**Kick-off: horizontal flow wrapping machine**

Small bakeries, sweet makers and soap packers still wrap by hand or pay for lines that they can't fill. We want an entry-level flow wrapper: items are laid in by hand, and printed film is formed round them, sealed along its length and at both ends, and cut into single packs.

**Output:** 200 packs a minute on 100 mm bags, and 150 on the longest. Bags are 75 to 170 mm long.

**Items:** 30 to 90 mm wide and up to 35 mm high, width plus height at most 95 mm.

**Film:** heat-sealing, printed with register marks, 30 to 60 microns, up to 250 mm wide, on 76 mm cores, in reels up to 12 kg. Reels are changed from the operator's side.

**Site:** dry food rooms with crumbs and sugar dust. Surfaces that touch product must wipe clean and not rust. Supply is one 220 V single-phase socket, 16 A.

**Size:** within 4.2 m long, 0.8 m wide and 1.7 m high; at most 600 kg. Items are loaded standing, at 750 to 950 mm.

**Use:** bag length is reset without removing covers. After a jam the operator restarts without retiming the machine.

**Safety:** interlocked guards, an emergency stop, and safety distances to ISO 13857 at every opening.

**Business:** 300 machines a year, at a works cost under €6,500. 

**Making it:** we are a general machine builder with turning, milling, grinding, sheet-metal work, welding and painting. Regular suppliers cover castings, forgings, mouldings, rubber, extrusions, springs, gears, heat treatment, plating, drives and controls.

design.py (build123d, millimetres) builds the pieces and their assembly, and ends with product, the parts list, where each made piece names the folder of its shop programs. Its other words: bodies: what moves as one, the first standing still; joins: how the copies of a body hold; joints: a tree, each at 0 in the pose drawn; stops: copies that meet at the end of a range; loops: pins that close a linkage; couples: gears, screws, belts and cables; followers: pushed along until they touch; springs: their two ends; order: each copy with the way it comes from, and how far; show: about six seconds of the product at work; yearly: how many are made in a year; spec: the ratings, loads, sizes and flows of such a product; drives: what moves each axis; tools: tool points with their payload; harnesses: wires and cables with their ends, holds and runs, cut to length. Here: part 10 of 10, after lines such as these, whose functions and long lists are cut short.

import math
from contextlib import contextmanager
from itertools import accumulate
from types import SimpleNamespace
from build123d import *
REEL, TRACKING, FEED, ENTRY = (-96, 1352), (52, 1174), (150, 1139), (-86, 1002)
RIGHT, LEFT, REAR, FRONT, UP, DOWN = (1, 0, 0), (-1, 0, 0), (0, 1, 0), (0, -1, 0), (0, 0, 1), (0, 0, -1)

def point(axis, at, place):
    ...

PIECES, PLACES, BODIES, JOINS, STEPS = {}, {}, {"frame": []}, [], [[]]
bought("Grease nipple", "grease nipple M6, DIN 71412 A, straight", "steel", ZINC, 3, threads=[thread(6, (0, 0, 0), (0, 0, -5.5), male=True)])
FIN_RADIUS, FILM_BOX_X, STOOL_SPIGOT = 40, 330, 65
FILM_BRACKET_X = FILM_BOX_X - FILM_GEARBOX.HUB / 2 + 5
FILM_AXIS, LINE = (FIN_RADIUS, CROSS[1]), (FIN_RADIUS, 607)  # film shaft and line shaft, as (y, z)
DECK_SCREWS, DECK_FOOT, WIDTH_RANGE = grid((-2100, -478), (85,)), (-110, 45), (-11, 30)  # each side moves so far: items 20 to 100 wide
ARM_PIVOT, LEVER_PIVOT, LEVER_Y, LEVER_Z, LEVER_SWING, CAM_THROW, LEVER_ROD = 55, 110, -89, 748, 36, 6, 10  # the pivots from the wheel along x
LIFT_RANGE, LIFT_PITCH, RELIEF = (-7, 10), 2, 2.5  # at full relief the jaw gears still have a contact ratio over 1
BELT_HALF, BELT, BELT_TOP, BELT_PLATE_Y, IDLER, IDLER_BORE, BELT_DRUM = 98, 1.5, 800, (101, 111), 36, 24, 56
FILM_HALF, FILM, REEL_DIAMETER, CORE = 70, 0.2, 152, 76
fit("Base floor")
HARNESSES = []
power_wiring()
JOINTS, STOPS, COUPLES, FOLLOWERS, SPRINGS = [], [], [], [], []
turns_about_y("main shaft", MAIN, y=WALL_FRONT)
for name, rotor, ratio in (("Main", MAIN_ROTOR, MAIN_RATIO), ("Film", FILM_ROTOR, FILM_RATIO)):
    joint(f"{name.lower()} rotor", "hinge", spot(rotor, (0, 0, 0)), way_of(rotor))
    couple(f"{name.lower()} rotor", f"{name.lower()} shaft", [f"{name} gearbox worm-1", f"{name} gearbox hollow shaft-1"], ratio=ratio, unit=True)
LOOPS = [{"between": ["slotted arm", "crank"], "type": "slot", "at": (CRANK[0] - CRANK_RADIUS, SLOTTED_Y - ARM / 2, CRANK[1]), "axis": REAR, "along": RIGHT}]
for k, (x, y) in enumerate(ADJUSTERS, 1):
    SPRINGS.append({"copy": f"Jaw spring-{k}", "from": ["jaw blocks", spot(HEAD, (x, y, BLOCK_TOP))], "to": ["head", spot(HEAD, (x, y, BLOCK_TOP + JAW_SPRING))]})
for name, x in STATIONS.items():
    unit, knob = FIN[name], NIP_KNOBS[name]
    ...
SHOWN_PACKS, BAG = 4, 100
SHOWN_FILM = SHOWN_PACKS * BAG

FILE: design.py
product = {
    "name": "Horizontal flow wrapping machine",
    "yearly": 300,
    "pieces": PIECES,
    "bodies": BODIES,
    "joins": JOINS,
    "joints": JOINTS,
    "stops": STOPS,
    "loops": LOOPS,
    "couples": COUPLES,
    "followers": FOLLOWERS,
    "springs": SPRINGS,
    "harnesses": HARNESSES,
    "drives": [  # the motors' 5.1 and 2.6 N m through their worms; the inverters give 150% at most
        {"joint": "main shaft", "by": ["Main motor housing-1", "Main motor shaft-1"], "rated": 33, "peak": 49, "speed": 1380, "brake": False},
        {"joint": "film shaft", "by": ["Film motor housing-1", "Film motor shaft-1"], "rated": 21, "peak": 31, "speed": 822, "brake": False},
    ],
    "tools": [{"on": "Reel barrel-1", "at": point("Y", 0, REEL), "payload_kg": 15}],
    "order": STEPS[0],
    "show": [
        {"move": {"pinch lever": 130, "pulling lever": 2 * LEVER_SWING, "sealing lever": 2 * LEVER_SWING, "former screw": 1440}, "seconds": 0.8},
        {"move": {"pinch lever": 0, "pulling lever": 0, "sealing lever": 0, "former screw": 0}, "seconds": 0.8},
        {"move": {"main shaft": 360 * SHOWN_PACKS, **{name: round(math.degrees(SHOWN_FILM / radius)) for name, radius in (("film shaft", FIN_RADIUS), ("reel", REEL_DIAMETER / 2), ("tracking roller", -IDLER / 2), ("entry roller", -IDLER / 2))}}, "seconds": 4.5, "steady": True},
    ],
    "spec": {
        "size": [3770, 690, 1450],
        "grams": 500000,
        "volts": 220,
        "watts": 3400,
        "hot": {"Crimper heater-1": 220, "Fin heater-1": 220},
        "work": [
            {"drive": "former screw", "by": "hand", "out": "front wing", "travel": WIDTH_RANGE[1] - WIDTH_RANGE[0], "newtons": 60},
            {"drive": "handwheel", "by": "hand", "out": "head", "travel": LIFT_RANGE[1] - LIFT_RANGE[0], "newtons": 450},
        ],
        "loads": [{"on": "Reel barrel-1", "newtons": 150, "way": DOWN, "at": point("Y", 0, REEL)}],
        "mates": [
            ["Main motor housing-1", "IEC 80 B14 motor"],
            ["Main gearbox housing-1", "IEC 80 B14 input"],
            ["Film motor housing-1", "IEC 71 B14 motor"],
            ["Film gearbox housing-1", "IEC 71 B14 input"],
            ["Main gearbox housing-1", "worm box 050"],
            ["Film gearbox housing-1", "worm box 040", point("X", FILM_BRACKET_X, FILM_AXIS), RIGHT],
            ["Main shaft-1", "keyed shaft 25"],
            ["Gearbox stool-1", "housing seat 6205"],
            ["Emergency stop body-1", "22 device"],
            ["Heat controller case-1", "meter 48"],
        ],
    },
}
